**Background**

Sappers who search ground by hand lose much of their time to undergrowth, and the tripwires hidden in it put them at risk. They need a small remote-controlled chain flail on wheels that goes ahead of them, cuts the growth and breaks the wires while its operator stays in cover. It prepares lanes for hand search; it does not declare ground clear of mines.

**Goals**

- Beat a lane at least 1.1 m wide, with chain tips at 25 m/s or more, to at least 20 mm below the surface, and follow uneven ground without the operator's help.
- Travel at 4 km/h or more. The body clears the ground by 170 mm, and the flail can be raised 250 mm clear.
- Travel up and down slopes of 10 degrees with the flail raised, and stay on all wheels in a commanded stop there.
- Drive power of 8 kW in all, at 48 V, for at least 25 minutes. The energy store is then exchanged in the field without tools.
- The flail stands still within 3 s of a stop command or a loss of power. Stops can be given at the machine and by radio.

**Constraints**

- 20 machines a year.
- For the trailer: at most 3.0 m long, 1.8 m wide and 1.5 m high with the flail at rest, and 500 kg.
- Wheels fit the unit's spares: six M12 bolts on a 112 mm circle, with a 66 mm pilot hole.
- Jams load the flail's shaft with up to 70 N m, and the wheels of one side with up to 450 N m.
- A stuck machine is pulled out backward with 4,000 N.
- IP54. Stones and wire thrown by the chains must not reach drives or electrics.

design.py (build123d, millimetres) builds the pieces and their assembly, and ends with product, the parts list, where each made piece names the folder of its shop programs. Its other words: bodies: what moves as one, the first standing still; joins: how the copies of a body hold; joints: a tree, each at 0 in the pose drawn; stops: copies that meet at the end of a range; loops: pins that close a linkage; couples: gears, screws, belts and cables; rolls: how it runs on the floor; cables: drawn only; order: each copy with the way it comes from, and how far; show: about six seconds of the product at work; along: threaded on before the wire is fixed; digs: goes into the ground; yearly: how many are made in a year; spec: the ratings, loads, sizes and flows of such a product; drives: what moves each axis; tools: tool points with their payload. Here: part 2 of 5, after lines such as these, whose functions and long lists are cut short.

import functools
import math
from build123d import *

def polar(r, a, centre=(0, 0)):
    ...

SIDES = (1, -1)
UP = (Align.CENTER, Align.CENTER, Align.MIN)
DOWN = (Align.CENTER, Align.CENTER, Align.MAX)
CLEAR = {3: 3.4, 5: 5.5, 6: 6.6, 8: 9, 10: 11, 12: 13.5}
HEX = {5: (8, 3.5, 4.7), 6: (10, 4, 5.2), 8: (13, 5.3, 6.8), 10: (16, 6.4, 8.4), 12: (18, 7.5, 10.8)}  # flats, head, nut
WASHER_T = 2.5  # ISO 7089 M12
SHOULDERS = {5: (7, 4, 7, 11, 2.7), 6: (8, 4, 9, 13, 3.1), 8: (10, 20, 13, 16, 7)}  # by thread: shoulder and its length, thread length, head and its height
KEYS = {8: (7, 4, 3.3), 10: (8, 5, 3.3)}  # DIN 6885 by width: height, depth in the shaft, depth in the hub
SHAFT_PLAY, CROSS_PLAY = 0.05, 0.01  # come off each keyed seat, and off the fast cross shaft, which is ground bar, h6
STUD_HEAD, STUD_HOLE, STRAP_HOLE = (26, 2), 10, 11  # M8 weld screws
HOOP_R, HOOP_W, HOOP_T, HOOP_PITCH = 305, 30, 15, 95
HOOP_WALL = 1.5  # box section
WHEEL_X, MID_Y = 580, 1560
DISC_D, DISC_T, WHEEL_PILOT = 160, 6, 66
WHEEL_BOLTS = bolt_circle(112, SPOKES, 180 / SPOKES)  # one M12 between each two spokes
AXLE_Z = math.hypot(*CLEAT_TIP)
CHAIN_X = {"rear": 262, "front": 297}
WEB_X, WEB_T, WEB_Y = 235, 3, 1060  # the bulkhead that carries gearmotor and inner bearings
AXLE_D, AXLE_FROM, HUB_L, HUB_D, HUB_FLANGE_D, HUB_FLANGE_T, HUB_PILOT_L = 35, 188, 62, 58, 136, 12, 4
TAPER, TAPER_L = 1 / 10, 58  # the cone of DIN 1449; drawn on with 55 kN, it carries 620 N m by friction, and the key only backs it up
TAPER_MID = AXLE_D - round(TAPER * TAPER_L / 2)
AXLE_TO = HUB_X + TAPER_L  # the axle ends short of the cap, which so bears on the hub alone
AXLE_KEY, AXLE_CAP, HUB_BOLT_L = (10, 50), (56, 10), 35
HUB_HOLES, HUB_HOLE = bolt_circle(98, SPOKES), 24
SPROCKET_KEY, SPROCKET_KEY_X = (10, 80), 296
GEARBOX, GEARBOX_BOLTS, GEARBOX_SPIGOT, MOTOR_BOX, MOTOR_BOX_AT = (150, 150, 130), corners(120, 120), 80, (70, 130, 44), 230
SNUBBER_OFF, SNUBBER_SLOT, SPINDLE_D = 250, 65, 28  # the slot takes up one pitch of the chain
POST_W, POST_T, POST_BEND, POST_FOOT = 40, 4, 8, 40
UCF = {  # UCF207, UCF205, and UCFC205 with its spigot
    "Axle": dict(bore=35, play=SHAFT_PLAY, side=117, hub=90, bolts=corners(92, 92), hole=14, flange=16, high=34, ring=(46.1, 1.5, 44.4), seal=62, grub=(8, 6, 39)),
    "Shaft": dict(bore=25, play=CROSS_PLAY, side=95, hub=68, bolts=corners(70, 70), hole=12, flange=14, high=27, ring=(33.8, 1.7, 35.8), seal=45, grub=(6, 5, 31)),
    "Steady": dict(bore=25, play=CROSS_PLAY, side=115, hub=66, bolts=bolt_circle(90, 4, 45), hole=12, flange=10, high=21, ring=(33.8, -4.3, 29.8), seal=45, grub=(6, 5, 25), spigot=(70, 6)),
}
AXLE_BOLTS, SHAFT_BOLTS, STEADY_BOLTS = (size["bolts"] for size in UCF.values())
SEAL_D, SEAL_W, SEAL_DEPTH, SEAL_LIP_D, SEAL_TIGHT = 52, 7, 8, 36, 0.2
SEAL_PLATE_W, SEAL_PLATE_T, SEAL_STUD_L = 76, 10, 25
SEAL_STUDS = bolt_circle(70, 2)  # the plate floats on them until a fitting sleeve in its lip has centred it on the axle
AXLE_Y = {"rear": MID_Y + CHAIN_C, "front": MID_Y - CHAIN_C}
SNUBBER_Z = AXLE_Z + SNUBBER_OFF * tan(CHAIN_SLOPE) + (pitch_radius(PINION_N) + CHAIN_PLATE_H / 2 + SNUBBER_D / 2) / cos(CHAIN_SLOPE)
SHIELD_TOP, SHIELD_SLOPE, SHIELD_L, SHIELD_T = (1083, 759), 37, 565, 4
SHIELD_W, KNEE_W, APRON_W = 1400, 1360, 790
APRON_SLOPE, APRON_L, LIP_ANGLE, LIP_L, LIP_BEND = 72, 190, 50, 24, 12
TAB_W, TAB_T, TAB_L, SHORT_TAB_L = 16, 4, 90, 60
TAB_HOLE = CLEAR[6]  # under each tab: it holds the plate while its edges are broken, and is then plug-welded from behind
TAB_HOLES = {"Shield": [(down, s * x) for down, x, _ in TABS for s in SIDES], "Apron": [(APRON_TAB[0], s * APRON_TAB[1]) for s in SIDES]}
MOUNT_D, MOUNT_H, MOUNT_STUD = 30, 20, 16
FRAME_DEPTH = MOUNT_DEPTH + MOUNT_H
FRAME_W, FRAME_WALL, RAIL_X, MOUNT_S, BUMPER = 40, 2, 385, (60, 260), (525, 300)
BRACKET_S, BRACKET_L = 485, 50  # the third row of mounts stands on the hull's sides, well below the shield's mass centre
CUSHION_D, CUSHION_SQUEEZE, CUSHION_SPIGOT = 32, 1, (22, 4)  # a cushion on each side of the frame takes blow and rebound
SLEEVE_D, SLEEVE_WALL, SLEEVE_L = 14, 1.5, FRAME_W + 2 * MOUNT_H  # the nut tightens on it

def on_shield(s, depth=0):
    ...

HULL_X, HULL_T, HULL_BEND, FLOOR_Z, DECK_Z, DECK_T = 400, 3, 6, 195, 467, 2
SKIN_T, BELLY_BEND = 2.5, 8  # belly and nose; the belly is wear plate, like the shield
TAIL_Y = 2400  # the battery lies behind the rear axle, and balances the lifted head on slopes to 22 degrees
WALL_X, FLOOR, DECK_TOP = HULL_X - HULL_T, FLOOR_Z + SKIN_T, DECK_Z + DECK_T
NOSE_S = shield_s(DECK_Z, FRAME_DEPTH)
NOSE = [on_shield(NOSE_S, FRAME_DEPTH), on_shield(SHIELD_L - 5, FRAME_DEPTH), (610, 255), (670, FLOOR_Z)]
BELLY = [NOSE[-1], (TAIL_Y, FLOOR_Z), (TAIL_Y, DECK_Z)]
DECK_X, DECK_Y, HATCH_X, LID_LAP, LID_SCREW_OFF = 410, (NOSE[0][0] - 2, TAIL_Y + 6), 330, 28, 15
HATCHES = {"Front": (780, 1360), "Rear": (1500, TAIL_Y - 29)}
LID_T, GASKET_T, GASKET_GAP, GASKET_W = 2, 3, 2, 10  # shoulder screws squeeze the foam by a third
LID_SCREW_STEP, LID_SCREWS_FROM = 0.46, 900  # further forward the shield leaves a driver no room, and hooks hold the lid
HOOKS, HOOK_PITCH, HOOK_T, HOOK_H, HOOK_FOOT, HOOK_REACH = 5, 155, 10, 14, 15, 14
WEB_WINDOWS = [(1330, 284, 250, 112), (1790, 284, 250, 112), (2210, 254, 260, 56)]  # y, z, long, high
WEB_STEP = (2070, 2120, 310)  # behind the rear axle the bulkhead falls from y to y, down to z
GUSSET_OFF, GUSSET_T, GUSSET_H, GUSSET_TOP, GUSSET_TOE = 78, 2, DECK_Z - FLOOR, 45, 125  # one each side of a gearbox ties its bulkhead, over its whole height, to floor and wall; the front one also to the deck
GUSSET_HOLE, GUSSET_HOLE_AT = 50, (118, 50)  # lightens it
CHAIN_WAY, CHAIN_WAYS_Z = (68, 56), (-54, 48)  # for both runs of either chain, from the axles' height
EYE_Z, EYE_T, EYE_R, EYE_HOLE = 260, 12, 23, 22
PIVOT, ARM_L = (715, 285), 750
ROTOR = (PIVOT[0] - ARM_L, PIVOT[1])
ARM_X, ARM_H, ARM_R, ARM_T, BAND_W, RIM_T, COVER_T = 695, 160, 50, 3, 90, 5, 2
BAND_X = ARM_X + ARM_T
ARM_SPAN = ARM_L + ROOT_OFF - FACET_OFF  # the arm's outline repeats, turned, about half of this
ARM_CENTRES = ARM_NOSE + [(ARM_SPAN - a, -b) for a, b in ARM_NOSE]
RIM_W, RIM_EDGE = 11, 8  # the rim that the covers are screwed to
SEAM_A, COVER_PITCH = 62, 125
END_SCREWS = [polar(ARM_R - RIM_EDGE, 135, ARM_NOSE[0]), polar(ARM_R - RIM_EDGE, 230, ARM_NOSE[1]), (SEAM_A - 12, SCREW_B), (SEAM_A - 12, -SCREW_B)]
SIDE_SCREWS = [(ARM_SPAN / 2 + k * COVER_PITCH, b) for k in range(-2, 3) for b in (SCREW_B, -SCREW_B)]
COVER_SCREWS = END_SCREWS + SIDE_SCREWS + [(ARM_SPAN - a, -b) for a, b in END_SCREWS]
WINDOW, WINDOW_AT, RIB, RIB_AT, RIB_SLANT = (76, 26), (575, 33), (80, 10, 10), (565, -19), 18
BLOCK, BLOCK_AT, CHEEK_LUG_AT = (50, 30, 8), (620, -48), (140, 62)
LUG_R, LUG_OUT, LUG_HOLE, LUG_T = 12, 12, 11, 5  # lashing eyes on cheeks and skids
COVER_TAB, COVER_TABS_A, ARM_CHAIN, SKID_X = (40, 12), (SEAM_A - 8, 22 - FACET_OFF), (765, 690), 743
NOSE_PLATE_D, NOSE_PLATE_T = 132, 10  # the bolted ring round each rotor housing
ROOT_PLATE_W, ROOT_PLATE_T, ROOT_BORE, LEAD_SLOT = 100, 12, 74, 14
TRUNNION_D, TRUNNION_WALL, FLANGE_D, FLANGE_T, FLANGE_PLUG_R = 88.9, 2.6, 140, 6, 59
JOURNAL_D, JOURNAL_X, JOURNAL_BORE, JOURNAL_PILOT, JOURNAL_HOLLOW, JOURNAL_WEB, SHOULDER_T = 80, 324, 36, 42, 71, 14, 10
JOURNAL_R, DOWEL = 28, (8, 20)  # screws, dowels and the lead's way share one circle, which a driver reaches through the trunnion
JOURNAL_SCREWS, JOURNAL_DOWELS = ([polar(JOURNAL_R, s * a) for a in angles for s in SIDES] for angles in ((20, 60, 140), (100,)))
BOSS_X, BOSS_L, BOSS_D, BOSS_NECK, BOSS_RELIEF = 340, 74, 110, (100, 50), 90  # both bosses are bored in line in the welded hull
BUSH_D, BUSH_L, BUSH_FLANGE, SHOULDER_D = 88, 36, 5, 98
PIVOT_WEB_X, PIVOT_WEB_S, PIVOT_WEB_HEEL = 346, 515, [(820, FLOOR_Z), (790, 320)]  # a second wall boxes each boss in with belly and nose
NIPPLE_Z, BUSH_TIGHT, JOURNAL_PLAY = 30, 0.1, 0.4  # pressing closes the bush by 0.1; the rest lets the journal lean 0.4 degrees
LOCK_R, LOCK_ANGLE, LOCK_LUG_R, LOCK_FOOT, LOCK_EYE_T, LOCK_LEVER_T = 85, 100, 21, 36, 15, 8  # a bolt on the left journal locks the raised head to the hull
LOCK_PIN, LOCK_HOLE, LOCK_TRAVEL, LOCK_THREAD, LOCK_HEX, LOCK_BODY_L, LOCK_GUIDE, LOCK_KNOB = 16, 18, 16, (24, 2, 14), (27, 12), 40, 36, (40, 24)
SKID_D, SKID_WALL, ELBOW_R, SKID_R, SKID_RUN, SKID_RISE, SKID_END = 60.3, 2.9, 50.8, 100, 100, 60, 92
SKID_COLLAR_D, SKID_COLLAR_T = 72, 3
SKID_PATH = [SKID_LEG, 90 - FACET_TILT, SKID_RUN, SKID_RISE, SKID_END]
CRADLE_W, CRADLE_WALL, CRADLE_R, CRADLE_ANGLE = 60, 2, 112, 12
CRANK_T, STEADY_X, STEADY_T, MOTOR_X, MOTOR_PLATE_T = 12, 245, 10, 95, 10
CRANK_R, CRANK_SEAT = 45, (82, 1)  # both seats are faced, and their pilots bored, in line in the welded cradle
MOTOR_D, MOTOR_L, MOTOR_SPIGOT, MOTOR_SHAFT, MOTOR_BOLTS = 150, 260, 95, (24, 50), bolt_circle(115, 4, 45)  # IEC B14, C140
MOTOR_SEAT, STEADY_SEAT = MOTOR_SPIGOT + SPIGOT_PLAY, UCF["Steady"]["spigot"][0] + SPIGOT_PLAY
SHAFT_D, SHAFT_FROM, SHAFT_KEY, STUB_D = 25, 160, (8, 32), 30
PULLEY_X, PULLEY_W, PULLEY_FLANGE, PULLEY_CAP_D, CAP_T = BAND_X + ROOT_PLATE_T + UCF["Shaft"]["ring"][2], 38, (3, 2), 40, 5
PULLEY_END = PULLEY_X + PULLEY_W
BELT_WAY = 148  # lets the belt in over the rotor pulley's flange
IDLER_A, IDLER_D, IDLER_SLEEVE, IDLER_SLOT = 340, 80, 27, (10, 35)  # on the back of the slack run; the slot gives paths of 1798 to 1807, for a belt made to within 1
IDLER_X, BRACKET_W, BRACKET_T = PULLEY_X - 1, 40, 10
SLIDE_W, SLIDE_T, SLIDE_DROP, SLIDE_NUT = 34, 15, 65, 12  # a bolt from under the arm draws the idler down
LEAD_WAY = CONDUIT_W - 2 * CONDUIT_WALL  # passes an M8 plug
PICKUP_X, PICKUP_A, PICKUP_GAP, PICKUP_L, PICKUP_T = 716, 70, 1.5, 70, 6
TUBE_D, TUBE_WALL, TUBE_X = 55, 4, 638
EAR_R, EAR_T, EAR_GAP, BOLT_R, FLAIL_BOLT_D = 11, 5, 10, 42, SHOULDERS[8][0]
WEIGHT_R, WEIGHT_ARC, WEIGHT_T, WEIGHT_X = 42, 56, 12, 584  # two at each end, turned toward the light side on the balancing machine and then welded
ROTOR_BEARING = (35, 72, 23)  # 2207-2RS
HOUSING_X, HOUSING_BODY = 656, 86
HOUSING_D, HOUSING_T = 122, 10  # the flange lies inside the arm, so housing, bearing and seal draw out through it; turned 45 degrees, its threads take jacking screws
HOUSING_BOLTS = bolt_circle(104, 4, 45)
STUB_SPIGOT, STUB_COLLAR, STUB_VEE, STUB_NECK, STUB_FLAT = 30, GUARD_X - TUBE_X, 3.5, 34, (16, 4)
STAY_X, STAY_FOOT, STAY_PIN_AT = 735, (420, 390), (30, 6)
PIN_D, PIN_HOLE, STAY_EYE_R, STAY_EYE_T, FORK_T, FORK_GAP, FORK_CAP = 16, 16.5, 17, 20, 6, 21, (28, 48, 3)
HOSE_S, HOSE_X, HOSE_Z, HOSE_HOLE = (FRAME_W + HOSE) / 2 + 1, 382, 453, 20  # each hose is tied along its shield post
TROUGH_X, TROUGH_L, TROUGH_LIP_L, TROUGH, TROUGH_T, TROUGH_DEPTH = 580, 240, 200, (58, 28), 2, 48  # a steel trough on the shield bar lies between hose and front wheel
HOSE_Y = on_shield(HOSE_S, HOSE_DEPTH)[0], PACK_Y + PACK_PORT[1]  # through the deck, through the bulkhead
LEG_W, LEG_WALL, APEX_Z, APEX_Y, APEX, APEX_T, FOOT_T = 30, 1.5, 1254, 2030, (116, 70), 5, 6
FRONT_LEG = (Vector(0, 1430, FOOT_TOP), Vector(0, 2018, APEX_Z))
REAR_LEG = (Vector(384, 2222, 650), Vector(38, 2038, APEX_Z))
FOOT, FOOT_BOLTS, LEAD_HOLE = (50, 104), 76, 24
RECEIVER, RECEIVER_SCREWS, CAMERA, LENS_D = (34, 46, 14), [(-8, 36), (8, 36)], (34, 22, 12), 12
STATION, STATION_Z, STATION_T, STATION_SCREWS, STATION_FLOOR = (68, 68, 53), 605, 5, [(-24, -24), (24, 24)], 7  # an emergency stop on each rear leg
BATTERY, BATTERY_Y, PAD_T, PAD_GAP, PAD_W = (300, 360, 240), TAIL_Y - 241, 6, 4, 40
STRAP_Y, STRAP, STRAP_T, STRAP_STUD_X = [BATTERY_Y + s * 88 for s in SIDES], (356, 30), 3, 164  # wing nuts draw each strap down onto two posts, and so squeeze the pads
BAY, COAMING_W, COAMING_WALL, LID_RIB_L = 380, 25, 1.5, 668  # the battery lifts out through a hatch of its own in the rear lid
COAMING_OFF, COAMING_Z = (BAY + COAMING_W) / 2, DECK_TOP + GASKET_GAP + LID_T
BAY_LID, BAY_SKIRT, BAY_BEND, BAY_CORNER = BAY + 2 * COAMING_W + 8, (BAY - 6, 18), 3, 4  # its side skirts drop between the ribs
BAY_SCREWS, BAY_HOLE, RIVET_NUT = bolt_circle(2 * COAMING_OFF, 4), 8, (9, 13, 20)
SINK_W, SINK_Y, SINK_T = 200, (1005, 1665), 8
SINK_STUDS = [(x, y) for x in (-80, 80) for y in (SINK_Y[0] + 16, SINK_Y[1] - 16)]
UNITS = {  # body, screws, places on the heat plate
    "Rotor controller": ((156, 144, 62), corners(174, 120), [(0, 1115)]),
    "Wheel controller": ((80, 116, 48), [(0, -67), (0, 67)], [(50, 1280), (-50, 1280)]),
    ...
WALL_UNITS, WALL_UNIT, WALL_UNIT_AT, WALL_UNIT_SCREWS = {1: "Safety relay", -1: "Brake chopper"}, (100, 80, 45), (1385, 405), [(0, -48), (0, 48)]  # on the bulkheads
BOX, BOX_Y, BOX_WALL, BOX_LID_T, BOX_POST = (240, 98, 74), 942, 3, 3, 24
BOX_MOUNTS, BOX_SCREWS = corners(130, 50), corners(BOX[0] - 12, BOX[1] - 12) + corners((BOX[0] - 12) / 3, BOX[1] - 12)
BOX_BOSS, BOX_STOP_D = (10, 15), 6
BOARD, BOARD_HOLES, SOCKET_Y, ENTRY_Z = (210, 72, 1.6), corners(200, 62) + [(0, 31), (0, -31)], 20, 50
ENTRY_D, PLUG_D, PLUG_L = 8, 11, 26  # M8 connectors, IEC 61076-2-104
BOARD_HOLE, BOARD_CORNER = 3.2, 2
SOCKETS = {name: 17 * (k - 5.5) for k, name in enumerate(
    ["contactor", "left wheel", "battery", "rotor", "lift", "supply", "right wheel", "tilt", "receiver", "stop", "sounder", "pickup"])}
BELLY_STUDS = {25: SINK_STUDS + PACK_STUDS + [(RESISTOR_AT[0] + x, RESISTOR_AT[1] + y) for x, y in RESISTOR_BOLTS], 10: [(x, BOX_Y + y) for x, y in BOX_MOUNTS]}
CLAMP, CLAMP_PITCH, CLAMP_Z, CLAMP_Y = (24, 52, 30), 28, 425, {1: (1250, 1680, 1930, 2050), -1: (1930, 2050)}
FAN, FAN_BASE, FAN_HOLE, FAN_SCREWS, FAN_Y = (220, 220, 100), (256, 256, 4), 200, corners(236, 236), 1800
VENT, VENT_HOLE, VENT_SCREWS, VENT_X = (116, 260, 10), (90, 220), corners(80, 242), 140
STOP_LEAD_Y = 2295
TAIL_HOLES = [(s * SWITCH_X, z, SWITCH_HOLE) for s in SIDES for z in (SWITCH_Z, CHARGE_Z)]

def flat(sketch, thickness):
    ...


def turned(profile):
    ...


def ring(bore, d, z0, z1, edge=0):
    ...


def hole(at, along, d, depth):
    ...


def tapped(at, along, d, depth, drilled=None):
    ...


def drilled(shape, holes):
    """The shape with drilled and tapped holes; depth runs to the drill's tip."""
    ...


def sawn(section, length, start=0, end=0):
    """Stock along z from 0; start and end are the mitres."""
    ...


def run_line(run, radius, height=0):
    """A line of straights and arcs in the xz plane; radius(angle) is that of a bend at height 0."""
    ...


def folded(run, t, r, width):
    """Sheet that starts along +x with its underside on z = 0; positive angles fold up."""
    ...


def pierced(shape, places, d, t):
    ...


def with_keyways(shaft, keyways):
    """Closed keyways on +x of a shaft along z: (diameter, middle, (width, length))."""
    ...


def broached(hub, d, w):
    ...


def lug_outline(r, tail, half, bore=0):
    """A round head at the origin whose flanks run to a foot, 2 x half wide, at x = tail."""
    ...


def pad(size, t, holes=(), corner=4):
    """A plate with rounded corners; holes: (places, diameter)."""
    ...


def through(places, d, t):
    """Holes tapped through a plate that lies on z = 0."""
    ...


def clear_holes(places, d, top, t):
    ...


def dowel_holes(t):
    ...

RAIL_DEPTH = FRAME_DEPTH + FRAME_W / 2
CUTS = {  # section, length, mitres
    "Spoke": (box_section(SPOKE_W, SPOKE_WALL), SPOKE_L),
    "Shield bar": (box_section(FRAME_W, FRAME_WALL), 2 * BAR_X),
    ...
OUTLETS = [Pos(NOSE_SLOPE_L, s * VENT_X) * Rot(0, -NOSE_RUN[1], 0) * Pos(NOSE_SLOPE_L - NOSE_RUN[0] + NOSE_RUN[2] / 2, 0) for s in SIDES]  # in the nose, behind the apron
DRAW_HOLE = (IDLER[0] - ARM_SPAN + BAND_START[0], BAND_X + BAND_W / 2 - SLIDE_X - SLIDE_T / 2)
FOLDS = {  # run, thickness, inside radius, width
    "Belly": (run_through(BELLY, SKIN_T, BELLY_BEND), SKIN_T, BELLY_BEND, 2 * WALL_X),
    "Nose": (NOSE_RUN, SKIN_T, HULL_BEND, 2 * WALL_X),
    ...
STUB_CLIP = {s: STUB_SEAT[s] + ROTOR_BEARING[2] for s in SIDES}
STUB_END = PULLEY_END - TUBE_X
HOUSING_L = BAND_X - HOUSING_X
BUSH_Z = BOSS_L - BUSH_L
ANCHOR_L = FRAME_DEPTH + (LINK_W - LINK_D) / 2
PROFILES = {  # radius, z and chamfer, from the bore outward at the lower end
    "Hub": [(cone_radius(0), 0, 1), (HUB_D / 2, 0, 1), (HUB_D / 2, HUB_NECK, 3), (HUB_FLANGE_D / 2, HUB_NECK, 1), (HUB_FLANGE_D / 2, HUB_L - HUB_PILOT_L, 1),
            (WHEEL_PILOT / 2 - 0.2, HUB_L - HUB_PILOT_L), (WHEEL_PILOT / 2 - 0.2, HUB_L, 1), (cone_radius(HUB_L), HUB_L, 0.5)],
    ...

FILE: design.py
DRILLS = {
    "Trunnion flange": through([(-FLANGE_PLUG_R, 0)], 8, FLANGE_T),
    "Idler slide": through([(0, 0)], 12, SLIDE_T) + [tapped((0, -SLIDE_DROP, SLIDE_T / 2), (0, 1, 0), 8, SLIDE_NUT + 3)],
    "Station plate": through(STATION_SCREWS, 5, STATION_T),
    "Lock lever": [{**hole((0, 0, LOCK_LEVER_T), (0, 0, -1), LOCK_THREAD[0] - LOCK_THREAD[1], LOCK_LEVER_T + 15), "tap": LOCK_THREAD[0], "pitch": LOCK_THREAD[1], "tap_depth": LOCK_LEVER_T + 4}],
    "Root plate": through(SHAFT_BOLTS, 10, ROOT_PLATE_T),
    "Nose plate": clear_holes(HOUSING_BOLTS, CLEAR[8], NOSE_PLATE_T, NOSE_PLATE_T),
    "Motor plate": clear_holes(MOTOR_BOLTS, CLEAR[8], MOTOR_PLATE_T, MOTOR_PLATE_T),
    "Steady plate": through(STEADY_BOLTS, 10, STEADY_T),
    "Arm rim": through(COVER_SCREWS, 5, RIM_T),
    "Apex plate": through([(x, y + FRONT_LEG[1].Y - APEX_Y) for x, y in RECEIVER_SCREWS], 5, APEX_T),
    "Heat plate": through([(x + u, y + v - sum(SINK_Y) / 2) for _, screws, places in UNITS.values() for x, y in places for u, v in screws], 5, SINK_T),
    "Pickup bracket": [{**hole((0, 0, PICKUP_T), (0, 0, -1), 11, PICKUP_T + 9), "tap": 12, "pitch": 1, "tap_depth": PICKUP_T + 2}],
    "Hub": [tapped((x, y, HUB_L - HUB_PILOT_L), (0, 0, -1), 12, HUB_FLANGE_T + 4) for x, y in WHEEL_BOLTS] + clear_holes(HUB_HOLES, HUB_HOLE, HUB_L - HUB_PILOT_L, HUB_FLANGE_T),
    "Crank plate": through(JOURNAL_SCREWS, 8, CRANK_T) + dowel_holes(CRANK_T),
    **dict.fromkeys(("Drive housing", "Idle housing"), [tapped((x, y, HOUSING_L + HOUSING_T), (0, 0, -1), 8, HOUSING_T + 3) for x, y in HOUSING_BOLTS]),
    "Pivot boss": [tapped((s * BOSS_D / 2, 0, BUSH_Z + NIPPLE_Z), (-s, 0, 0), 6, 15) for s in SIDES],  # grease nipple, and the screw that locks the bush
    "Pivot bush": [hole((s * BUSH_D / 2, 0, NIPPLE_Z), (-s, 0, 0), CLEAR[6], 8) for s in SIDES],
    "Axle": [tapped((0, 0, AXLE_TO - AXLE_FROM), (0, 0, -1), 12, 26)],
    "Cross shaft": [tapped((0, 0, PULLEY_END - SHAFT_FROM), (0, 0, -1), 6, 14)],
    "Drive stub": [tapped((0, 0, STUB_END - 0.5), (0, 0, -1), 6, 14)],
    "Idle stub": [tapped((0, 0, STUB_CLIP[-1] - 0.5), (0, 0, -1), 6, 14)],  # the welded rotor runs between centres in these two holes
    "Journal": [hole((x, y, 0), (0, 0, 1), d, JOURNAL_WEB + 5) for places, d in ((JOURNAL_SCREWS, CLEAR[8]), ([(-JOURNAL_R, 0)], LEAD_WAY)) for x, y in places] + dowel_holes(JOURNAL_WEB),
    "Chain anchor": [tapped((0, 0, ANCHOR_L), (0, 0, -1), 10, 16)],
    **{piece: [hole((side * FRAME_W / 2, 0, z), (-side, 0, 0), CUSHION_SPIGOT[0], 14) for z in places for side in SIDES]
       for piece, places in (("Shield rail", [s - FRAME_W / 2 for s in MOUNT_S]), ("Shield bracket", [BRACKET_L / 2]))},
    **{piece: [hole((COAMING_W / 2, 0, CUTS[piece][1] / 2), (-1, 0, 0), RIVET_NUT[0], 8)] for piece in ("Lid rib", "Coaming")},
}
AXLE_KEYWAYS = [(AXLE_D, SPROCKET_KEY_X - AXLE_FROM, SPROCKET_KEY), (TAPER_MID, AXLE_TO - AXLE_FROM - TAPER_L / 2, AXLE_KEY)]
COUPLING_KEYS = (MOTOR_X + 30, SHAFT_FROM + 18)
SHAFT_KEYWAYS = [(SHAFT_D, COUPLING_KEYS[1] - SHAFT_FROM - 6, (SHAFT_KEY[0], SHAFT_KEY[1] + 12)), (SHAFT_D, PULLEY_X + PULLEY_W / 2 - SHAFT_FROM, SHAFT_KEY)]  # the first is open-ended
STUB_KEYWAYS = [(STUB_D, PULLEY_X + PULLEY_W / 2 - TUBE_X, SHAFT_KEY)]


# ---------------------------------------------------------------- hull
def make_belly():
    studs = [(y - BELLY[0][0], -x, 0) for places in BELLY_STUDS.values() for x, y in places]
    with BuildPart() as part:
        add(pierced(folded(*FOLDS["Belly"]), studs, CLEAR[8], SKIN_T))
        with BuildSketch(Plane.YZ.offset(TAIL_Y - BELLY[0][0])):
            for x, z, d in TAIL_HOLES:
                with Locations((x, z - FLOOR_Z)):
                    Circle(d / 2)
        extrude(amount=-SKIN_T, mode=Mode.SUBTRACT)
    return part.part


def outlet_holes():
    with BuildSketch() as holes:
        RectangleRounded(*VENT_HOLE, 8)
        with Locations(*VENT_SCREWS):
            Circle(CLEAR[5] / 2)
    return holes.sketch


def make_nose():
    with BuildPart() as part:
        add(pierced(folded(*FOLDS["Nose"]), [(BUMPER[0] - NOSE_S, s * BUMPER[1], 0) for s in SIDES], CLEAR[8], SKIN_T))
        with Locations(*OUTLETS):
            add(flat(outlet_holes(), SKIN_T), mode=Mode.SUBTRACT)
    return part.part


def make_hull_side():
    with BuildPart() as part:
        with BuildSketch():
            Polygon(*NOSE, *BELLY[1:], align=None)
            with Locations(PIVOT):
                Circle(BOSS_D / 2 + 0.1, mode=Mode.SUBTRACT)
            with Locations(*[(y, AXLE_Z) for y in AXLE_Y.values()]):
                Circle(SEAL_D / 2 - 3, mode=Mode.SUBTRACT)  # keeps the seal in its plate
                with Locations(*SEAL_STUDS):
                    Circle(CLEAR[6] / 2, mode=Mode.SUBTRACT)
                with Locations(*AXLE_BOLTS):  # UCF207 face
                    Circle(CLEAR[12] / 2, mode=Mode.SUBTRACT)
        extrude(amount=HULL_T)
    return part.part


def make_bulkhead():
    with BuildPart() as part:
        with BuildSketch() as plate:
            Polygon((WEB_Y, FLOOR), (TAIL_Y - SKIN_T, FLOOR), (TAIL_Y - SKIN_T, WEB_STEP[2]), WEB_STEP[1:], (WEB_STEP[0], DECK_Z), (WEB_Y, DECK_Z), align=None)
            chamfer(plate.vertices().group_by(Axis.X)[-1].sort_by(Axis.Y)[0], 2 * HULL_BEND)
            for y, z, long, high in WEB_WINDOWS:
                with Locations((y, z)):
                    RectangleRounded(long, high, 25, mode=Mode.SUBTRACT)
            with Locations(*[(y, AXLE_Z) for y in AXLE_Y.values()]):
                Circle(AXLE_D / 2 + 7.5, mode=Mode.SUBTRACT)
                with Locations(*AXLE_BOLTS):  # UCF207 face
                    Circle(CLEAR[12] / 2, mode=Mode.SUBTRACT)
            with Locations((MID_Y, AXLE_Z)):
                Circle(GEARBOX_SPIGOT / 2 + 0.15, mode=Mode.SUBTRACT)
                with Locations(*GEARBOX_BOLTS):
                    Circle(CLEAR[10] / 2, mode=Mode.SUBTRACT)
            with Locations(*[(MID_Y + s * SNUBBER_OFF, SNUBBER_Z - SNUBBER_SLOT / 2) for s in SIDES]):
                SlotCenterToCenter(SNUBBER_SLOT, CLEAR[12], rotation=90, mode=Mode.SUBTRACT)
            with Locations(*[(y, CLAMP_Z) for y in CLAMP_Y[1]]):
                Circle(CLEAR[6] / 2, mode=Mode.SUBTRACT)
            with Locations(WALL_UNIT_AT), Locations(*WALL_UNIT_SCREWS):
                Circle(CLEAR[5] / 2, mode=Mode.SUBTRACT)
            with Locations((HOSE_Y[1], HOSE_Z)):
                Circle(HOSE_HOLE / 2, mode=Mode.SUBTRACT)
        extrude(amount=WEB_T)
    return part.part


def make_gearbox_gusset():
    foot = WEB_X + WEB_T
    with BuildPart() as part:
        with BuildSketch() as plate:
            Polygon((0, 0), (WALL_X - foot, 0), (WALL_X - foot, GUSSET_TOE), (GUSSET_TOP, GUSSET_H), (0, GUSSET_H), align=None)
            chamfer(plate.vertices().group_by(Axis.Y)[0], HULL_BEND)  # clears the seams along the floor
            with Locations(*[(sum(CHAIN_X.values()) / 2 - foot, AXLE_Z + z - FLOOR) for z in CHAIN_WAYS_Z]):
                RectangleRounded(*CHAIN_WAY, 8, mode=Mode.SUBTRACT)
            with Locations(GUSSET_HOLE_AT):
                Circle(GUSSET_HOLE / 2, mode=Mode.SUBTRACT)
        extrude(amount=GUSSET_T)
    return part.part


def make_pivot_web():
    with BuildPart() as part:
        with BuildSketch() as plate:
            Polygon(on_shield(PIVOT_WEB_S, FRAME_DEPTH), *NOSE[1:], *PIVOT_WEB_HEEL, align=None)
            offset(amount=-SKIN_T, kind=Kind.INTERSECTION)
            fillet(plate.vertices(), 2 * HULL_BEND)
            with Locations(PIVOT):
                Circle(BOSS_NECK[0] / 2 + 0.1, mode=Mode.SUBTRACT)
        extrude(amount=HULL_T)
    return part.part


def hatch_outline(hatch, grow=0):
    front, back = HATCHES[hatch]
    with BuildSketch() as outline:
        with Locations((0, (front + back) / 2)):
            RectangleRounded(2 * (HATCH_X + grow), back - front + 2 * grow, 25 + grow / 2)
    return outline.sketch


def lid_screws(hatch):
    front, back = HATCHES[hatch]
    edges = [(s, k * LID_SCREW_STEP) for s in SIDES for k in range(-2, 3)]
    places = [(i * (HATCH_X + LID_SCREW_OFF), (front + back) / 2 + j * ((back - front) / 2 + LID_SCREW_OFF)) for i, j in edges + [p[::-1] for p in edges]]
    return [(x, y) for x, y in places if y > LID_SCREWS_FROM]


FEET = [Pos(0, FRONT_LEG[0].Y, DECK_TOP) * Rot(0, 0, 90)] + [Pos(s * REAR_LEG[0].X, REAR_LEG[0].Y, DECK_TOP) for s in SIDES]
FEET_BOLTS = [tuple((foot * Pos(0, s * FOOT_BOLTS / 2)).position)[:2] for foot in FEET for s in SIDES]
DECK_WAYS = {"Mast grommet": (HOSE_HOLE, [(0, FRONT_LEG[0].Y)]), "Deck grommet": (HOSE_HOLE, [(s * HOSE_X, HOSE_Y[0]) for s in SIDES]),
             "Grommet": (LEAD_WAY, [(s * HOSE_X, STOP_LEAD_Y) for s in SIDES])}


def make_deck():
    with BuildPart() as part:
        with BuildSketch():
            with Locations((0, sum(DECK_Y) / 2)):
                RectangleRounded(2 * DECK_X, DECK_Y[1] - DECK_Y[0], 4)
            for hatch in HATCHES:
                add(hatch_outline(hatch), mode=Mode.SUBTRACT)
                with Locations(*lid_screws(hatch)):
                    Circle(CLEAR[6] / 2, mode=Mode.SUBTRACT)
            with Locations(*FEET_BOLTS):
                Circle(CLEAR[8] / 2, mode=Mode.SUBTRACT)
            for d, places in DECK_WAYS.values():
                with Locations(*places):
                    Circle(d / 2, mode=Mode.SUBTRACT)
        extrude(amount=DECK_T)
    return part.part


def lid(hatch):
    return pierced(flat(hatch_outline(hatch, LID_LAP), LID_T), lid_screws(hatch), SHOULDERS[6][0] + 1, LID_T)


def lid_gasket(hatch):
    with BuildPart() as part:
        with BuildSketch():
            add(hatch_outline(hatch, LID_SCREW_OFF + GASKET_W / 2))
            add(hatch_outline(hatch, LID_SCREW_OFF - GASKET_W / 2), mode=Mode.SUBTRACT)
            with Locations(*lid_screws(hatch)):
                Circle(GASKET_W)
                Circle(SHOULDERS[6][0] / 2, mode=Mode.SUBTRACT)
        extrude(amount=GASKET_T)
    return part.part


def make_front_lid():
    return lid("Front")


def make_lid_hook():
    """The lid's edge lies at x = 0; the ramp presses it onto the foam as it slides in."""
    top = GASKET_GAP + LID_T
    with BuildPart() as part:
        with BuildSketch():
            Polygon((-HOOK_FOOT, 0), (-1, 0), (-1, top), (HOOK_REACH / 2, top), (HOOK_REACH, top + 2), (HOOK_REACH, HOOK_H), (-HOOK_FOOT / 2, HOOK_H), (-HOOK_FOOT, top), align=None)
        extrude(amount=HOOK_T)
    return part.part


def make_rear_lid():
    with BuildPart() as part:
        add(lid("Rear"))
        with BuildSketch():
            with Locations((0, FAN_Y)):
                Circle(FAN_HOLE / 2)
                with Locations(*FAN_SCREWS):
                    Circle(CLEAR[5] / 2)
            with Locations((0, BATTERY_Y)):
                RectangleRounded(BAY, BAY, 6)
        extrude(amount=LID_T, mode=Mode.SUBTRACT)
    return part.part


def make_lid_rib():
    return drilled(sawn(*CUTS["Lid rib"]), DRILLS["Lid rib"])


def make_coaming():
    return drilled(sawn(*CUTS["Coaming"]), DRILLS["Coaming"])


def make_battery_lid():
    """Upside down, with a skirt folded up on each side."""
    top = 2 * FOLDS["Battery lid"][0][0]
    with BuildPart() as part:
        add(pad((top, top), LID_T, corner=BAY_CORNER))
        with PolarLocations(0, 4):
            add(folded(*FOLDS["Battery lid"]))
        with Locations(*BAY_SCREWS):
            Cylinder(BAY_HOLE / 2, LID_T, align=UP, mode=Mode.SUBTRACT)
    return part.part


def make_battery_gasket():
    with BuildPart() as part:
        with BuildSketch():
            for s, mode in zip(SIDES, (Mode.ADD, Mode.SUBTRACT)):
                side = 2 * COAMING_OFF + s * GASKET_W
                RectangleRounded(side, side, GASKET_W + s * GASKET_W / 2, mode=mode)
            with Locations(*BAY_SCREWS):
                Circle(GASKET_W)
                Circle(RIVET_NUT[1] / 2, mode=Mode.SUBTRACT)
        extrude(amount=GASKET_T)
    return part.part


def make_front_gasket():
    return lid_gasket("Front")


def make_rear_gasket():
    return lid_gasket("Rear")


def make_recovery_eye():
    return flat(lug_outline(EYE_R, EYE_R, 45, EYE_HOLE), EYE_T)


def make_pivot_boss():
    return drilled(turned(PROFILES["Pivot boss"]), DRILLS["Pivot boss"])


def make_pivot_bush():
    return drilled(turned(PROFILES["Pivot bush"]), DRILLS["Pivot bush"])


def make_deck_beam():
    return sawn(*CUTS["Deck beam"])


def make_battery_stop():
    return sawn(*CUTS["Battery stop"])


def make_shield_bar():
    return sawn(*CUTS["Shield bar"])


def make_shield_rail():
    return drilled(sawn(*CUTS["Shield rail"]), DRILLS["Shield rail"])


def make_shield_bracket():
    return drilled(sawn(*CUTS["Shield bracket"]), DRILLS["Shield bracket"])


def make_mount_sleeve():
    return sawn(*CUTS["Mount sleeve"])


def make_hose_guard():
    """Its floor runs on past the lip at both ends, so that one piece serves either side."""
    with BuildPart() as part:
        add(folded(*FOLDS["Hose guard"]))
        Box(FOLDS["Hose guard"][0][0], TROUGH_L, TROUGH_T, align=(Align.MIN, Align.CENTER, Align.MIN))
    return part.part


def make_shield_post():
    return sawn(*CUTS["Shield post"])


def fork(over_bar):
    half = FRAME_W / 2 + 7
    with BuildPart() as part:
        with BuildSketch() as plate:
            (s, depth), r = STAY_PIN_AT, STAY_EYE_R
            Polygon((-half, RAIL_DEPTH + half), (-half, RAIL_DEPTH - half), (s - r, depth - r), (s + r, depth - r), (s + r, depth + r), (half, RAIL_DEPTH + half), align=None)
            fillet(plate.vertices(), 8)
            with Locations(STAY_PIN_AT):
                Circle(PIN_HOLE / 2, mode=Mode.SUBTRACT)
            with Locations((0, RAIL_DEPTH)):
                if over_bar:
                    RectangleRounded(FRAME_W + 0.3, FRAME_W + 0.3, 2 * FRAME_WALL, mode=Mode.SUBTRACT)
                else:
                    Circle(3, mode=Mode.SUBTRACT)  # vents the bar
        extrude(amount=FORK_T)
    return part.part


def make_inner_fork():
    return fork(over_bar=True)


def make_outer_fork():
    return fork(over_bar=False)


def make_fork_cap():
    return pad(FORK_CAP[:2], FORK_CAP[2])


# ---------------------------------------------------------------- shield
def make_shield():
    with BuildPart() as part:
        with BuildSketch() as plate:
            Polygon((0, -SHIELD_W / 2), (SHIELD_L, -KNEE_W / 2), (SHIELD_L, KNEE_W / 2), (0, SHIELD_W / 2), align=None)
            fillet(plate.vertices().group_by(Axis.X)[0], 6)
            with Locations(*TAB_HOLES["Shield"]):
                Circle(TAB_HOLE / 2, mode=Mode.SUBTRACT)
        extrude(amount=SHIELD_T)
    return part.part


def make_apron():
    with BuildPart() as part:
        with BuildSketch():
            Polygon((0, -KNEE_W / 2), (APRON_L, -APRON_W / 2), (APRON_L, APRON_W / 2), (0, KNEE_W / 2), align=None)
        extrude(amount=SHIELD_T)
        add(folded(*FOLDS["Apron"]))
        with Locations(*TAB_HOLES["Apron"]):
            Cylinder(TAB_HOLE / 2, SHIELD_T, align=UP, mode=Mode.SUBTRACT)
    return part.part


def make_shield_tab():
    return pad((TAB_L, TAB_W), TAB_T)


def make_apron_tab():
    return pad((SHORT_TAB_L, TAB_W + 8), TAB_T)


def make_chain_anchor():
    return drilled(turned(PROFILES["Chain anchor"]), DRILLS["Chain anchor"])


# ---------------------------------------------------------------- wheels and their drive
def make_hoop():
    with BuildPart() as part:
        with BuildSketch(Plane.XZ):
            with Locations((HOOP_R - HOOP_T / 2, 0)):
                RectangleRounded(HOOP_T, HOOP_W, 2 * HOOP_WALL)
                RectangleRounded(HOOP_T - 2 * HOOP_WALL, HOOP_W - 2 * HOOP_WALL, HOOP_WALL, mode=Mode.SUBTRACT)
        revolve(axis=Axis.Z)
    return part.part


def make_cleat():
    return folded(*FOLDS["Cleat"])


def make_spoke():
    return sawn(*CUTS["Spoke"])


def make_wheel_disc():
    with BuildPart() as part:
        with BuildSketch():
            Circle(DISC_D / 2)
            Circle(WHEEL_PILOT / 2, mode=Mode.SUBTRACT)
            with Locations(*WHEEL_BOLTS):
                Circle(CLEAR[12] / 2, mode=Mode.SUBTRACT)
        extrude(amount=DISC_T)
    return part.part


def make_hub():
    return broached(drilled(turned(PROFILES["Hub"]), DRILLS["Hub"]), TAPER_MID, AXLE_KEY[0])


def make_axle():
    return with_keyways(drilled(turned(PROFILES["Axle"]), DRILLS["Axle"]), AXLE_KEYWAYS)

def make_axle_cap():
    return turned(PROFILES["Axle cap"])


def seal_plate_outline():
    with BuildSketch() as outline:
        RectangleRounded(SEAL_PLATE_W, SEAL_PLATE_W, 13)
        Circle(SEAL_LIP_D / 2, mode=Mode.SUBTRACT)
        with Locations(Rot(0, 0, 45)), Locations(*SEAL_STUDS):
            Circle(STUD_HOLE / 2, mode=Mode.SUBTRACT)
    return outline.sketch


def make_seal_plate():
    with BuildPart() as part:
        extrude(seal_plate_outline(), amount=SEAL_PLATE_T)
        with Locations((0, 0, SEAL_PLATE_T)):
            Cylinder(SEAL_D / 2, SEAL_DEPTH, align=DOWN, mode=Mode.SUBTRACT)  # H8 for a 35 x 52 x 7 seal
    return part.part


def make_snubber_spindle():
    return turned(PROFILES["Snubber spindle"])


def make_snubber_collar():
    return turned(PROFILES["Snubber collar"])


def make_snubber_post():
    with BuildPart() as part:
        add(folded(*FOLDS["Snubber post"]))
        with BuildSketch():
            with Locations(((POST_W + SNUBBER_SLOT) / 2, 0)):
                SlotCenterToCenter(SNUBBER_SLOT, CLEAR[12])
        extrude(amount=POST_T, mode=Mode.SUBTRACT)
    return part.part


# ---------------------------------------------------------------- arms
def arm_outline(inset=0):
    with BuildSketch() as outline:
        Polygon(*ARM_CENTRES, align=None)
        offset(amount=ARM_R - inset)
    return outline.sketch


def cheek(driven):
    with BuildPart() as part:
        with BuildSketch():
            add(arm_outline())
            Circle(HOUSING_BODY / 2, mode=Mode.SUBTRACT)
            with Locations(*HOUSING_BOLTS):
                Circle(CLEAR[8] / 2, mode=Mode.SUBTRACT)
            with Locations((ARM_L, 0)):
                Circle(TRUNNION_D / 2 + 0.15, mode=Mode.SUBTRACT)
            with Locations((ARM_L - FLANGE_PLUG_R, 0)):
                Circle(CLEAR[8] / 2, mode=Mode.SUBTRACT)
            if driven:
                with Locations(WINDOW_AT):
                    RectangleRounded(*WINDOW, 4, mode=Mode.SUBTRACT)  # the belt is inspected through here
        extrude(amount=ARM_T)
    return part.part


def make_drive_cheek():
    return cheek(driven=True)


def make_idle_cheek():
    return cheek(driven=False)


def make_arm_band():
    return folded(*FOLDS["Arm band"])


def make_idler_band():
    return pierced(make_arm_band(), [DRAW_HOLE], CLEAR[8], ARM_T)


def rim_outline():
    with BuildSketch() as outline:
        add(arm_outline())
        add(arm_outline(RIM_W), mode=Mode.SUBTRACT)
        with Locations(*COVER_SCREWS):
            Circle(RIM_EDGE - 0.5)
        Circle(BELT_WAY / 2, mode=Mode.SUBTRACT)
    return outline.sketch


def make_arm_rim():
    return drilled(flat(rim_outline(), RIM_T), DRILLS["Arm rim"])


def make_arm_gasket():
    return pierced(flat(rim_outline(), GASKET_T), COVER_SCREWS, SHOULDERS[5][0], GASKET_T)


def cover(start, end, screws):
    with BuildPart() as part:
        with BuildSketch():
            add(arm_outline())
            with Locations(((start + end) / 2, 0)):
                Rectangle(end - start, 2 * ARM_H, mode=Mode.INTERSECT)
            with Locations(*screws):
                Circle(SHOULDERS[5][0] / 2 + 0.5, mode=Mode.SUBTRACT)
        extrude(amount=COVER_T)
    return part.part


def make_side_cover():
    return cover(SEAM_A, ARM_SPAN - SEAM_A, SIDE_SCREWS)


def make_end_cover():
    return cover(-ARM_H, SEAM_A, END_SCREWS)


def make_cover_tab():
    return pad(COVER_TAB, TAB_T)


def make_cheek_rib():
    return pad(RIB[:2], RIB[2], corner=3)


def make_cheek_block():
    return pad(BLOCK[:2], BLOCK[2], corner=3)


def make_cheek_lug():
    return flat(lug_outline(LUG_R, LUG_OUT, LUG_R + 3, LUG_HOLE), LUG_T)


def make_lead_conduit():
    return sawn(*CUTS["Lead conduit"])


def make_lead_tube():
    return sawn(*CUTS["Lead tube"])


def make_nose_plate():
    return drilled(turned(ring(HOUSING_BODY, NOSE_PLATE_D, 0, NOSE_PLATE_T)), DRILLS["Nose plate"])


def make_root_plate():
    with BuildPart() as part:
        with BuildSketch():
            RectangleRounded(ROOT_PLATE_W, ROOT_PLATE_W, 15)  # UCF205 face
            Circle(ROOT_BORE / 2, mode=Mode.SUBTRACT)
            Rectangle(ROOT_PLATE_W, LEAD_SLOT, align=(Align.MAX, Align.CENTER), mode=Mode.SUBTRACT)  # the pickup's lead passes under the bearing
        extrude(amount=ROOT_PLATE_T)
    return drilled(part.part, DRILLS["Root plate"])


def make_trunnion():
    return sawn(*CUTS["Trunnion"])


def make_trunnion_flange():
    return drilled(turned(ring(TRUNNION_D + 0.3, FLANGE_D, 0, FLANGE_T)), DRILLS["Trunnion flange"])


def make_journal():
    return drilled(turned(PROFILES["Journal"]), DRILLS["Journal"])


def bent_pipe(run, radius):
    with BuildPart() as part:
        with BuildSketch(Plane.YZ):
            Circle(SKID_D / 2)
            Circle(SKID_D / 2 - SKID_WALL, mode=Mode.SUBTRACT)
        sweep(path=run_line(run, lambda angle: radius)[0])
    return part.part


def make_skid():
    return bent_pipe(SKID_PATH, SKID_R)


def make_skid_strut():
    return sawn(*CUTS["Skid strut"])


def make_skid_collar():
    return turned(ring(SKID_D - 4 * SKID_WALL, SKID_COLLAR_D, 0, SKID_COLLAR_T))


def saddled_lug(r, out, bore, tube, t, foot=None):
    """An eye that stands on a tube, whose axis is out from it."""
    with BuildPart() as part:
        with BuildSketch():
            add(lug_outline(r, out, foot or r, bore))
            with Locations((out, 0)):
                Circle(tube / 2, mode=Mode.SUBTRACT)
        extrude(amount=t)
    return part.part


def make_skid_lug():
    return saddled_lug(LUG_R, SKID_D / 2 + LUG_OUT, LUG_HOLE, SKID_D, LUG_T)


def make_lock_eye():
    return saddled_lug(LOCK_LUG_R, LOCK_R, LOCK_HOLE, BOSS_D, LOCK_EYE_T)


def make_lock_lever():
    return drilled(saddled_lug(LOCK_LUG_R, LOCK_R, 0, SHOULDER_D, LOCK_LEVER_T, LOCK_FOOT), DRILLS["Lock lever"])


def make_stay_lug():
    return flat(lug_outline(STAY_EYE_R, STAY_FOOT[1] - ROTOR[1] - ARM_H / 2, 45, PIN_HOLE), FORK_T)


def make_pickup_bracket():
    return drilled(flat(lug_outline(14, PICKUP_X - BAND_X, 14), PICKUP_T), DRILLS["Pickup bracket"])


# ---------------------------------------------------------------- cradle and rotor drive
def cradle_plate(r, bore, t, over_tube=True):
    half = CRADLE_W / 2 + 10
    with BuildPart() as part:
        with BuildSketch() as plate:
            add(lug_outline(r, CRADLE_R + half, half, bore))
            fillet(plate.vertices().group_by(Axis.X)[-1], 10)
            with Locations((CRADLE_R, 0)):
                side = CRADLE_W + 0.3 if over_tube else CRADLE_W - 16
                RectangleRounded(side, side, 2 * CRADLE_WALL, mode=Mode.SUBTRACT)
        extrude(amount=t)
    return part.part


def crank_blank(pilot):
    with BuildPart() as part:
        add(cradle_plate(CRANK_R, pilot, CRANK_T, over_tube=False))
        with BuildSketch():
            SlotCenterPoint((-JOURNAL_R / 2, 0), (-JOURNAL_R, 0), LEAD_WAY)
        extrude(amount=CRANK_T, mode=Mode.SUBTRACT)
    return part.part


def make_crank_plate():
    with BuildPart() as part:
        add(crank_blank(JOURNAL_PILOT))
        with Locations((0, 0, CRANK_T)):
            Cylinder(CRANK_SEAT[0] / 2, CRANK_SEAT[1], align=DOWN, mode=Mode.SUBTRACT)
    return drilled(part.part, DRILLS["Crank plate"])


def make_steady_plate(seat=STEADY_SEAT):
    return drilled(cradle_plate(58, seat, STEADY_T), DRILLS["Steady plate"])  # UCFC205 face


def make_motor_plate(seat=MOTOR_SEAT):
    return drilled(cradle_plate(70, seat, MOTOR_PLATE_T), DRILLS["Motor plate"])


def make_cradle_tube():
    return sawn(*CUTS["Cradle tube"])


def make_cross_shaft():
    return with_keyways(drilled(turned(PROFILES["Cross shaft"]), DRILLS["Cross shaft"]), SHAFT_KEYWAYS)


def make_pulley_cap():
    return turned(PROFILES["Pulley cap"])


def make_idler_bracket():
    with BuildPart() as part:
        with BuildSketch():
            Rectangle(BRACKET_W, ARM_H - 2 * ARM_T)
            SlotCenterPoint((0, sum(IDLER_SLOT) / 2), (0, IDLER_SLOT[1]), CLEAR[12], mode=Mode.SUBTRACT)
        extrude(amount=BRACKET_T)
    return part.part


def make_idler_slide():
    with BuildPart() as part:
        with BuildSketch():
            with Locations((0, -SLIDE_DROP)):
                RectangleRounded(SLIDE_W, SLIDE_DROP + SLIDE_W / 2, 4, align=(Align.CENTER, Align.MIN))
            with Locations((0, SLIDE_NUT - SLIDE_DROP)):
                RectangleRounded(14, SLIDE_DROP - 2 * SLIDE_NUT, 1.5, align=(Align.CENTER, Align.MIN), mode=Mode.SUBTRACT)  # room for the draw bolt's end
        extrude(amount=SLIDE_T)
    return drilled(part.part, DRILLS["Idler slide"])


# ---------------------------------------------------------------- rotor
def make_rotor_tube():
    return sawn(*CUTS["Rotor tube"])


def make_ear():
    return saddled_lug(EAR_R, BOLT_R, FLAIL_BOLT_D + 0.5, TUBE_D, EAR_T)


def make_drive_stub():
    with BuildPart() as part:
        add(with_keyways(drilled(turned(PROFILES["Drive stub"]), DRILLS["Drive stub"]), STUB_KEYWAYS))
        with Locations((STUB_NECK / 2, 0, PICKUP_X - TUBE_X)):
            Box(2 * STUB_FLAT[1], STUB_NECK, STUB_FLAT[0], mode=Mode.SUBTRACT)  # one pulse a turn for the pickup
    return part.part


def make_idle_stub():
    return drilled(turned(PROFILES["Idle stub"]), DRILLS["Idle stub"])


def make_wrap_guard():
    return turned(PROFILES["Wrap guard"])


def make_balance_weight():
    with BuildPart() as part:
        with BuildSketch():
            Circle(WEIGHT_R)
            Circle(TUBE_D / 2, mode=Mode.SUBTRACT)
            Polygon((0, 0), polar(2 * WEIGHT_R, -WEIGHT_ARC / 2), polar(2 * WEIGHT_R, WEIGHT_ARC / 2), align=None, mode=Mode.INTERSECT)
        extrude(amount=WEIGHT_T)
    return part.part


def make_drive_housing():
    return drilled(turned(PROFILES["Drive housing"]), DRILLS["Drive housing"])


def make_idle_housing():
    return drilled(turned(PROFILES["Idle housing"]), DRILLS["Idle housing"])


# ---------------------------------------------------------------- stays
def make_stay_pin():
    return turned(PROFILES["Stay pin"])


# ---------------------------------------------------------------- tripod
def make_front_leg():
    return sawn(*CUTS["Front leg"])


def make_rear_leg():
    return sawn(*CUTS["Rear leg"])


def make_leg_post():
    return sawn(*CUTS["Leg post"])


def make_tripod_foot():
    return pad(FOOT, FOOT_T, [([(0, s * FOOT_BOLTS / 2) for s in SIDES], CLEAR[8]), ([(0, 0)], LEAD_HOLE)])


def make_station_plate():
    return drilled(pad(STATION[:2], STATION_T), DRILLS["Station plate"])


def make_apex_plate():
    return drilled(pad(APEX, APEX_T, [([(0, FRONT_LEG[1].Y - APEX_Y)], LEAD_HOLE)], 8), DRILLS["Apex plate"])


# ---------------------------------------------------------------- carriers of the electrics
def make_heat_plate():
    studs = [(x, y - sum(SINK_Y) / 2) for x, y in SINK_STUDS]
    return drilled(pad((SINK_W, SINK_Y[1] - SINK_Y[0]), SINK_T, [(studs, STUD_HOLE)]), DRILLS["Heat plate"])


def make_battery_pad():
    return pad((BATTERY[0], PAD_W), PAD_T)


def make_battery_post():
    return sawn(*CUTS["Battery post"])


def make_battery_strap():
    return pad(STRAP, STRAP_T, [([(s * STRAP_STUD_X, 0) for s in SIDES], STRAP_HOLE)])


def make_control_box():
    with BuildPart() as part:
        with BuildSketch():
            RectangleRounded(*BOX[:2], 6)
        extrude(amount=BOX[2])
        with BuildSketch(Plane.XY.offset(BOX_WALL)):
            RectangleRounded(BOX[0] - 2 * BOX_WALL, BOX[1] - 2 * BOX_WALL, 3)
        extrude(amount=BOX[2], mode=Mode.SUBTRACT)
        with Locations(*[(x, y, BOX[2] - BOX_BOSS[1]) for x, y in BOX_SCREWS]):
            add(pad((BOX_BOSS[0], BOX_BOSS[0]), BOX_BOSS[1], corner=3))
            Cylinder(BOX_STOP_D / 2, BOX_BOSS[1] + GASKET_GAP, align=UP)  # the lid comes down on these
        with Locations(*BOARD_HOLES):
            Cylinder(4.5, BOX_POST, align=UP)
        with Locations(*[(x, y, BOX_POST) for x, y in BOARD_HOLES], *[(x, y, BOX[2] + GASKET_GAP) for x, y in BOX_SCREWS]):
            Cylinder(1.15, 12, align=DOWN, mode=Mode.SUBTRACT)
        with Locations(*BOX_MOUNTS):
            Cylinder(CLEAR[8] / 2, BOX_WALL, align=UP, mode=Mode.SUBTRACT)
        with Locations(*[(x, BOX[1] / 2, ENTRY_Z) for x in SOCKETS.values()]):
            Cylinder(ENTRY_D / 2 + 0.2, 3 * BOX_WALL, rotation=(90, 0, 0), mode=Mode.SUBTRACT)
    return part.part


def make_box_lid():
    return pad(BOX[:2], BOX_LID_T, [(BOX_SCREWS, CLEAR[3])], 6)


def make_box_gasket():
    with BuildPart() as part:
        with BuildSketch():
            RectangleRounded(*BOX[:2], 5)
            Rectangle(BOX[0] - 10, BOX[1] - 10, mode=Mode.SUBTRACT)
            with Locations(*BOX_SCREWS):
                Circle(BOX_STOP_D - 0.2)
                Circle(BOX_STOP_D / 2, mode=Mode.SUBTRACT)
        extrude(amount=GASKET_T)
    return part.part


def make_supervisor_board():
    return pad(BOARD[:2], BOARD[2], [(BOARD_HOLES, BOARD_HOLE)], BOARD_CORNER)


# ---------------------------------------------------------------- standard parts
def hexagon(flats, height, bore=0):
    with BuildPart() as part:
        with BuildSketch():
            RegularPolygon(flats / 2, 6, major_radius=False)
            if bore:
                Circle(bore / 2, mode=Mode.SUBTRACT)
        extrude(amount=height)
    return part.part


def standard(code):
    """A screw, nut or washer by its designation."""
    kind, size = code.split()
    d, length = (*map(float, size.lstrip("M").split("x")), 0)[:2]
    if kind == "ISO7089":
        return turned(ring(d + 1, 2 * d, 0, WASHER_T))
    shank = [(0, -length), (d / 2, -length, 0.6)]
    with BuildPart() as part:
        if kind == "ISO7040":
            flats, _, high = HEX[d]
            add(hexagon(flats, high, d))
            add(turned([(d / 2, high), (0.47 * flats, high), (0.4 * flats, high + 0.3 * d), (d / 2, high + 0.3 * d)]))
        elif kind == "ISO4017":
            add(hexagon(*HEX[d][:2]))
            add(turned(shank + [(d / 2, 0), (0, 0)]))
        else:
            cap = 0.75 * d + 0.5
            head, key = {"ISO4762": ([(d / 2, 0), (cap, 0), (cap, d, d / 12), (0, d)], 0.78),
                         "ISO7380": ([(d / 2, 0), (0.95 * d, 0), (0.86 * d, 0.22 * d), (0.4 * d, 0.55 * d), (0, 0.55 * d)], 0.6),
                         "ISO10642": ([(d / 2, -0.62 * d), (1.12 * d, 0), (0, 0)], 0.66),
                         "ISO4026": ([(d / 2, 0), (0, 0)], 0.5),
                         "TAPPING": ([(d / 2, 0), (0.95 * d, 0), (0.95 * d, 0.83 * d, 0.33 * d), (0, 0.83 * d)], 0.6)}[kind]
            add(turned(shank + head))
            with Locations((0, 0, head[-1][1] - 0.4 * d)):
                add(hexagon(key * d, d), mode=Mode.SUBTRACT)
    return part.part


def shoulder_screw(d):
    """Tightens against its own shoulder, and so leaves a set room under the head."""
    shoulder, grip, length, head, high = SHOULDERS[d]
    with BuildPart() as part:
        add(turned([(0, -grip - length), (d / 2, -grip - length, 0.6), (d / 2, -grip), (shoulder / 2, -grip), (shoulder / 2, 0), (head / 2, 0), (head / 2, high, 0.6), (0, high)]))
        with Locations((0, 0, high - d / 2)):
            add(hexagon(round(0.62 * d), d), mode=Mode.SUBTRACT)
    return part.part


def flange_bolt(d, length):
    with BuildPart() as part:
        add(turned([(0, -length), (d / 2, -length, 0.6), (d / 2, 0), (1.05 * d, 0), (1.05 * d, 0.15 * d), (0.7 * d, 0.3 * d), (0, 0.3 * d)]))
        add(hexagon(1.5 * d, 0.92 * d))
    return part.part


def winged(d, length=0):
    """A wing screw of that length, or a wing nut."""
    wing = [(0.6 * d, 0.4 * d), (2.5 * d, 1.6 * d), (2.5 * d, 2.6 * d), (1.5 * d, 2.6 * d), (0.6 * d, 1.3 * d)]
    with BuildPart() as part:
        with BuildSketch(Plane.XZ) as wings:
            Polygon(*wing, *[(-x, z) for x, z in wing[::-1]], align=None)
            fillet(wings.vertices().filter_by(lambda v: abs(v.X) > d), 0.5 * d)
        extrude(amount=0.2 * d, both=True)
        Cone(d, 0.8 * d, 1.3 * d, align=UP)
        if length:
            add(turned([(0, -length), (d / 2, -length, 0.6), (d / 2, 0), (0, 0)]))
        else:
            Cylinder(d / 2, 3 * d, mode=Mode.SUBTRACT)
    return part.part


def make_rivet_nut():  # drawn without the bulge that setting raises
    d, head, length = RIVET_NUT
    return turned([(0, -length), (d / 2, -length, 0.5), (d / 2, 0), (head / 2, 0), (head / 2, GASKET_GAP), (3, GASKET_GAP), (3, 2 - length), (0, 2 - length)])


def weld_nut(d, high):
    with BuildPart() as part:
        add(hexagon(HEX[d][0], high, d))
        add(turned(ring(d, 2 * d + 6.5, 0, d / 6)))
    return part.part


def weld_stud(length, screw=8, head=STUD_HEAD):
    d, t = head
    return turned([(0, -t), (d / 2, -t), (d / 2, 0), (screw / 2, 0), (screw / 2, length, 0.6), (0, length)])


def parallel_key(w, length):
    with BuildPart() as part:
        with BuildSketch(Plane.YZ):
            SlotOverall(length, w, rotation=90)
        extrude(amount=KEYS[w][0])
    return part.part


def circlip(bore, width, t):
    with BuildPart() as part:
        with BuildSketch():
            with Locations((0, 0.2 * width)):
                Circle(bore / 2 + 0.8 * width)
            Rectangle(4 * width, bore / 2 + 1.3 * width, align=(Align.CENTER, Align.MAX))
            Circle(bore / 2, mode=Mode.SUBTRACT)
            Rectangle(1.3 * width, bore, align=(Align.CENTER, Align.MAX), mode=Mode.SUBTRACT)
        extrude(amount=t)
    return part.part


def bore_circlip(d, width, t):
    with BuildPart() as part:
        with BuildSketch():
            Circle(d / 2)
            with Locations((0, -0.2 * width)):
                Circle(d / 2 - 0.8 * width, mode=Mode.SUBTRACT)
            Rectangle(3 * width, d, align=(Align.CENTER, Align.MAX), mode=Mode.SUBTRACT)
        extrude(amount=t)
    return part.part


def make_shield_cushion():
    """On the frame's wall at z = 0, at its free height."""
    (spigot, deep), high = CUSHION_SPIGOT, MOUNT_H + CUSHION_SQUEEZE
    return turned([(SLEEVE_D / 2, -deep, 0.5), (spigot / 2, -deep, 1), (spigot / 2, 0), (CUSHION_D / 2, 0), (CUSHION_D / 2, high, 1), (SLEEVE_D / 2, high, 0.5)])


def make_lock_body():
    (d, _, long), end = LOCK_THREAD, LOCK_BODY_L - LOCK_THREAD[2]
    bore, stem = LOCK_PIN / 2 + 0.03, LOCK_PIN / 4 + 0.05
    with BuildPart() as part:
        add(turned([(bore, -long), (d / 2, -long, 1), (d / 2, end, 1), (stem, end), (stem, LOCK_GUIDE - long), (bore, LOCK_GUIDE - long)]))
        add(hexagon(*LOCK_HEX, d - 1))
    return part.part


def make_lock_bolt():
    """Drawn back, in its rest position."""
    tip, (d, high) = -LOCK_THREAD[2], LOCK_KNOB
    knob = tip + LOCK_BODY_L + LOCK_TRAVEL
    return turned([(0, tip), (LOCK_PIN / 2, tip, 1.5), (LOCK_PIN / 2, tip + LOCK_GUIDE), (LOCK_PIN / 4, tip + LOCK_GUIDE), (LOCK_PIN / 4, knob), (d / 4, knob),
                   (d / 4, knob + high / 2), (d / 2, knob + high / 2, 2), (d / 2, knob + high, 4), (0, knob + high)])


def make_rubber_mount():
    r = MOUNT_D / 2
    return turned([(4, 0), (r, 0), (r, MOUNT_H), (4, MOUNT_H), (4, MOUNT_H + MOUNT_STUD, 0.6), (0, MOUNT_H + MOUNT_STUD), (0, 12), (4, 12)])


def flange_housing(kind):
    size = UCF[kind]
    with BuildPart() as part:
        if "spigot" in size:
            add(pierced(turned(ring(0, size["side"], 0, size["flange"])), size["bolts"], size["hole"], size["flange"]))
            add(turned(ring(0, size["spigot"][0], -size["spigot"][1], 1, 0.5)))
        else:
            add(pad((size["side"], size["side"]), size["flange"], [(size["bolts"], size["hole"])], size["side"] / 2 - size["bolts"][-1][0]))
            Cylinder(0.42 * size["side"], 5, align=UP, mode=Mode.SUBTRACT)
        with Locations((0, 0, size["flange"])):
            Cone(size["hub"] / 2, 0.46 * size["hub"], size["high"] - size["flange"], align=UP)
        with Locations((0, 0, (size["flange"] + size["high"]) / 2 + 1)):
            Cylinder(3, size["hub"] / 2 + 8, rotation=(0, 90, 0), align=UP)  # grease nipple
        Cylinder(size["ring"][0] / 2 + 0.05, 2 * size["high"], mode=Mode.SUBTRACT)
        with Locations((0, 0, size["high"])):
            Cylinder(size["seal"] / 2, 5, align=DOWN, mode=Mode.SUBTRACT)
    return part.part


def grub_seats(kind):
    size = UCF[kind]
    _, length, z = size["grub"]
    return [Rot(0, 0, turn) * Pos((size["bore"] - size["play"]) / 2 + length, 0, z) * Rot(0, 90, 0) for turn in (-60, 60)]


def flange_insert(kind):
    size = UCF[kind]
    with BuildPart() as part:
        add(turned(ring(size["bore"], *size["ring"], 0.6)))
        with Locations(*grub_seats(kind)):
            Cylinder(size["grub"][0] / 2, size["bore"] / 2, mode=Mode.SUBTRACT)
    return part.part


def ball_room(play):
    """The balls and their cage, between the bearing's two seals."""
    w = ROTOR_BEARING[2]
    return [(23.5 + play, 0), (23.5 + play, 3 - play), (31 + play, 3 - play), (31 + play, w - 3 + play), (23.5 + play, w - 3 + play), (23.5 + play, w)]


def make_inner_ring():
    bore, _, w = ROTOR_BEARING
    return turned([(bore / 2, 0, 1), *ball_room(0), (bore / 2, w, 1)])


def make_outer_ring():
    _, d, w = ROTOR_BEARING
    return turned([(d / 2, 0, 1), (d / 2, w, 1), *ball_room(0.05)[::-1]])


def lip_seal(shaft, d, w):
    r, out = shaft / 2 - SHAFT_PLAY, (d + SEAL_TIGHT) / 2
    return turned([(r, 0), (out, 0), (out, w), (out - 2, w), (out - 2, 2), (r + 3, 2), (r + 3, 6), (r + 1, 6), (r, 5), (r + 1.2, 2), (r, 0.6)])
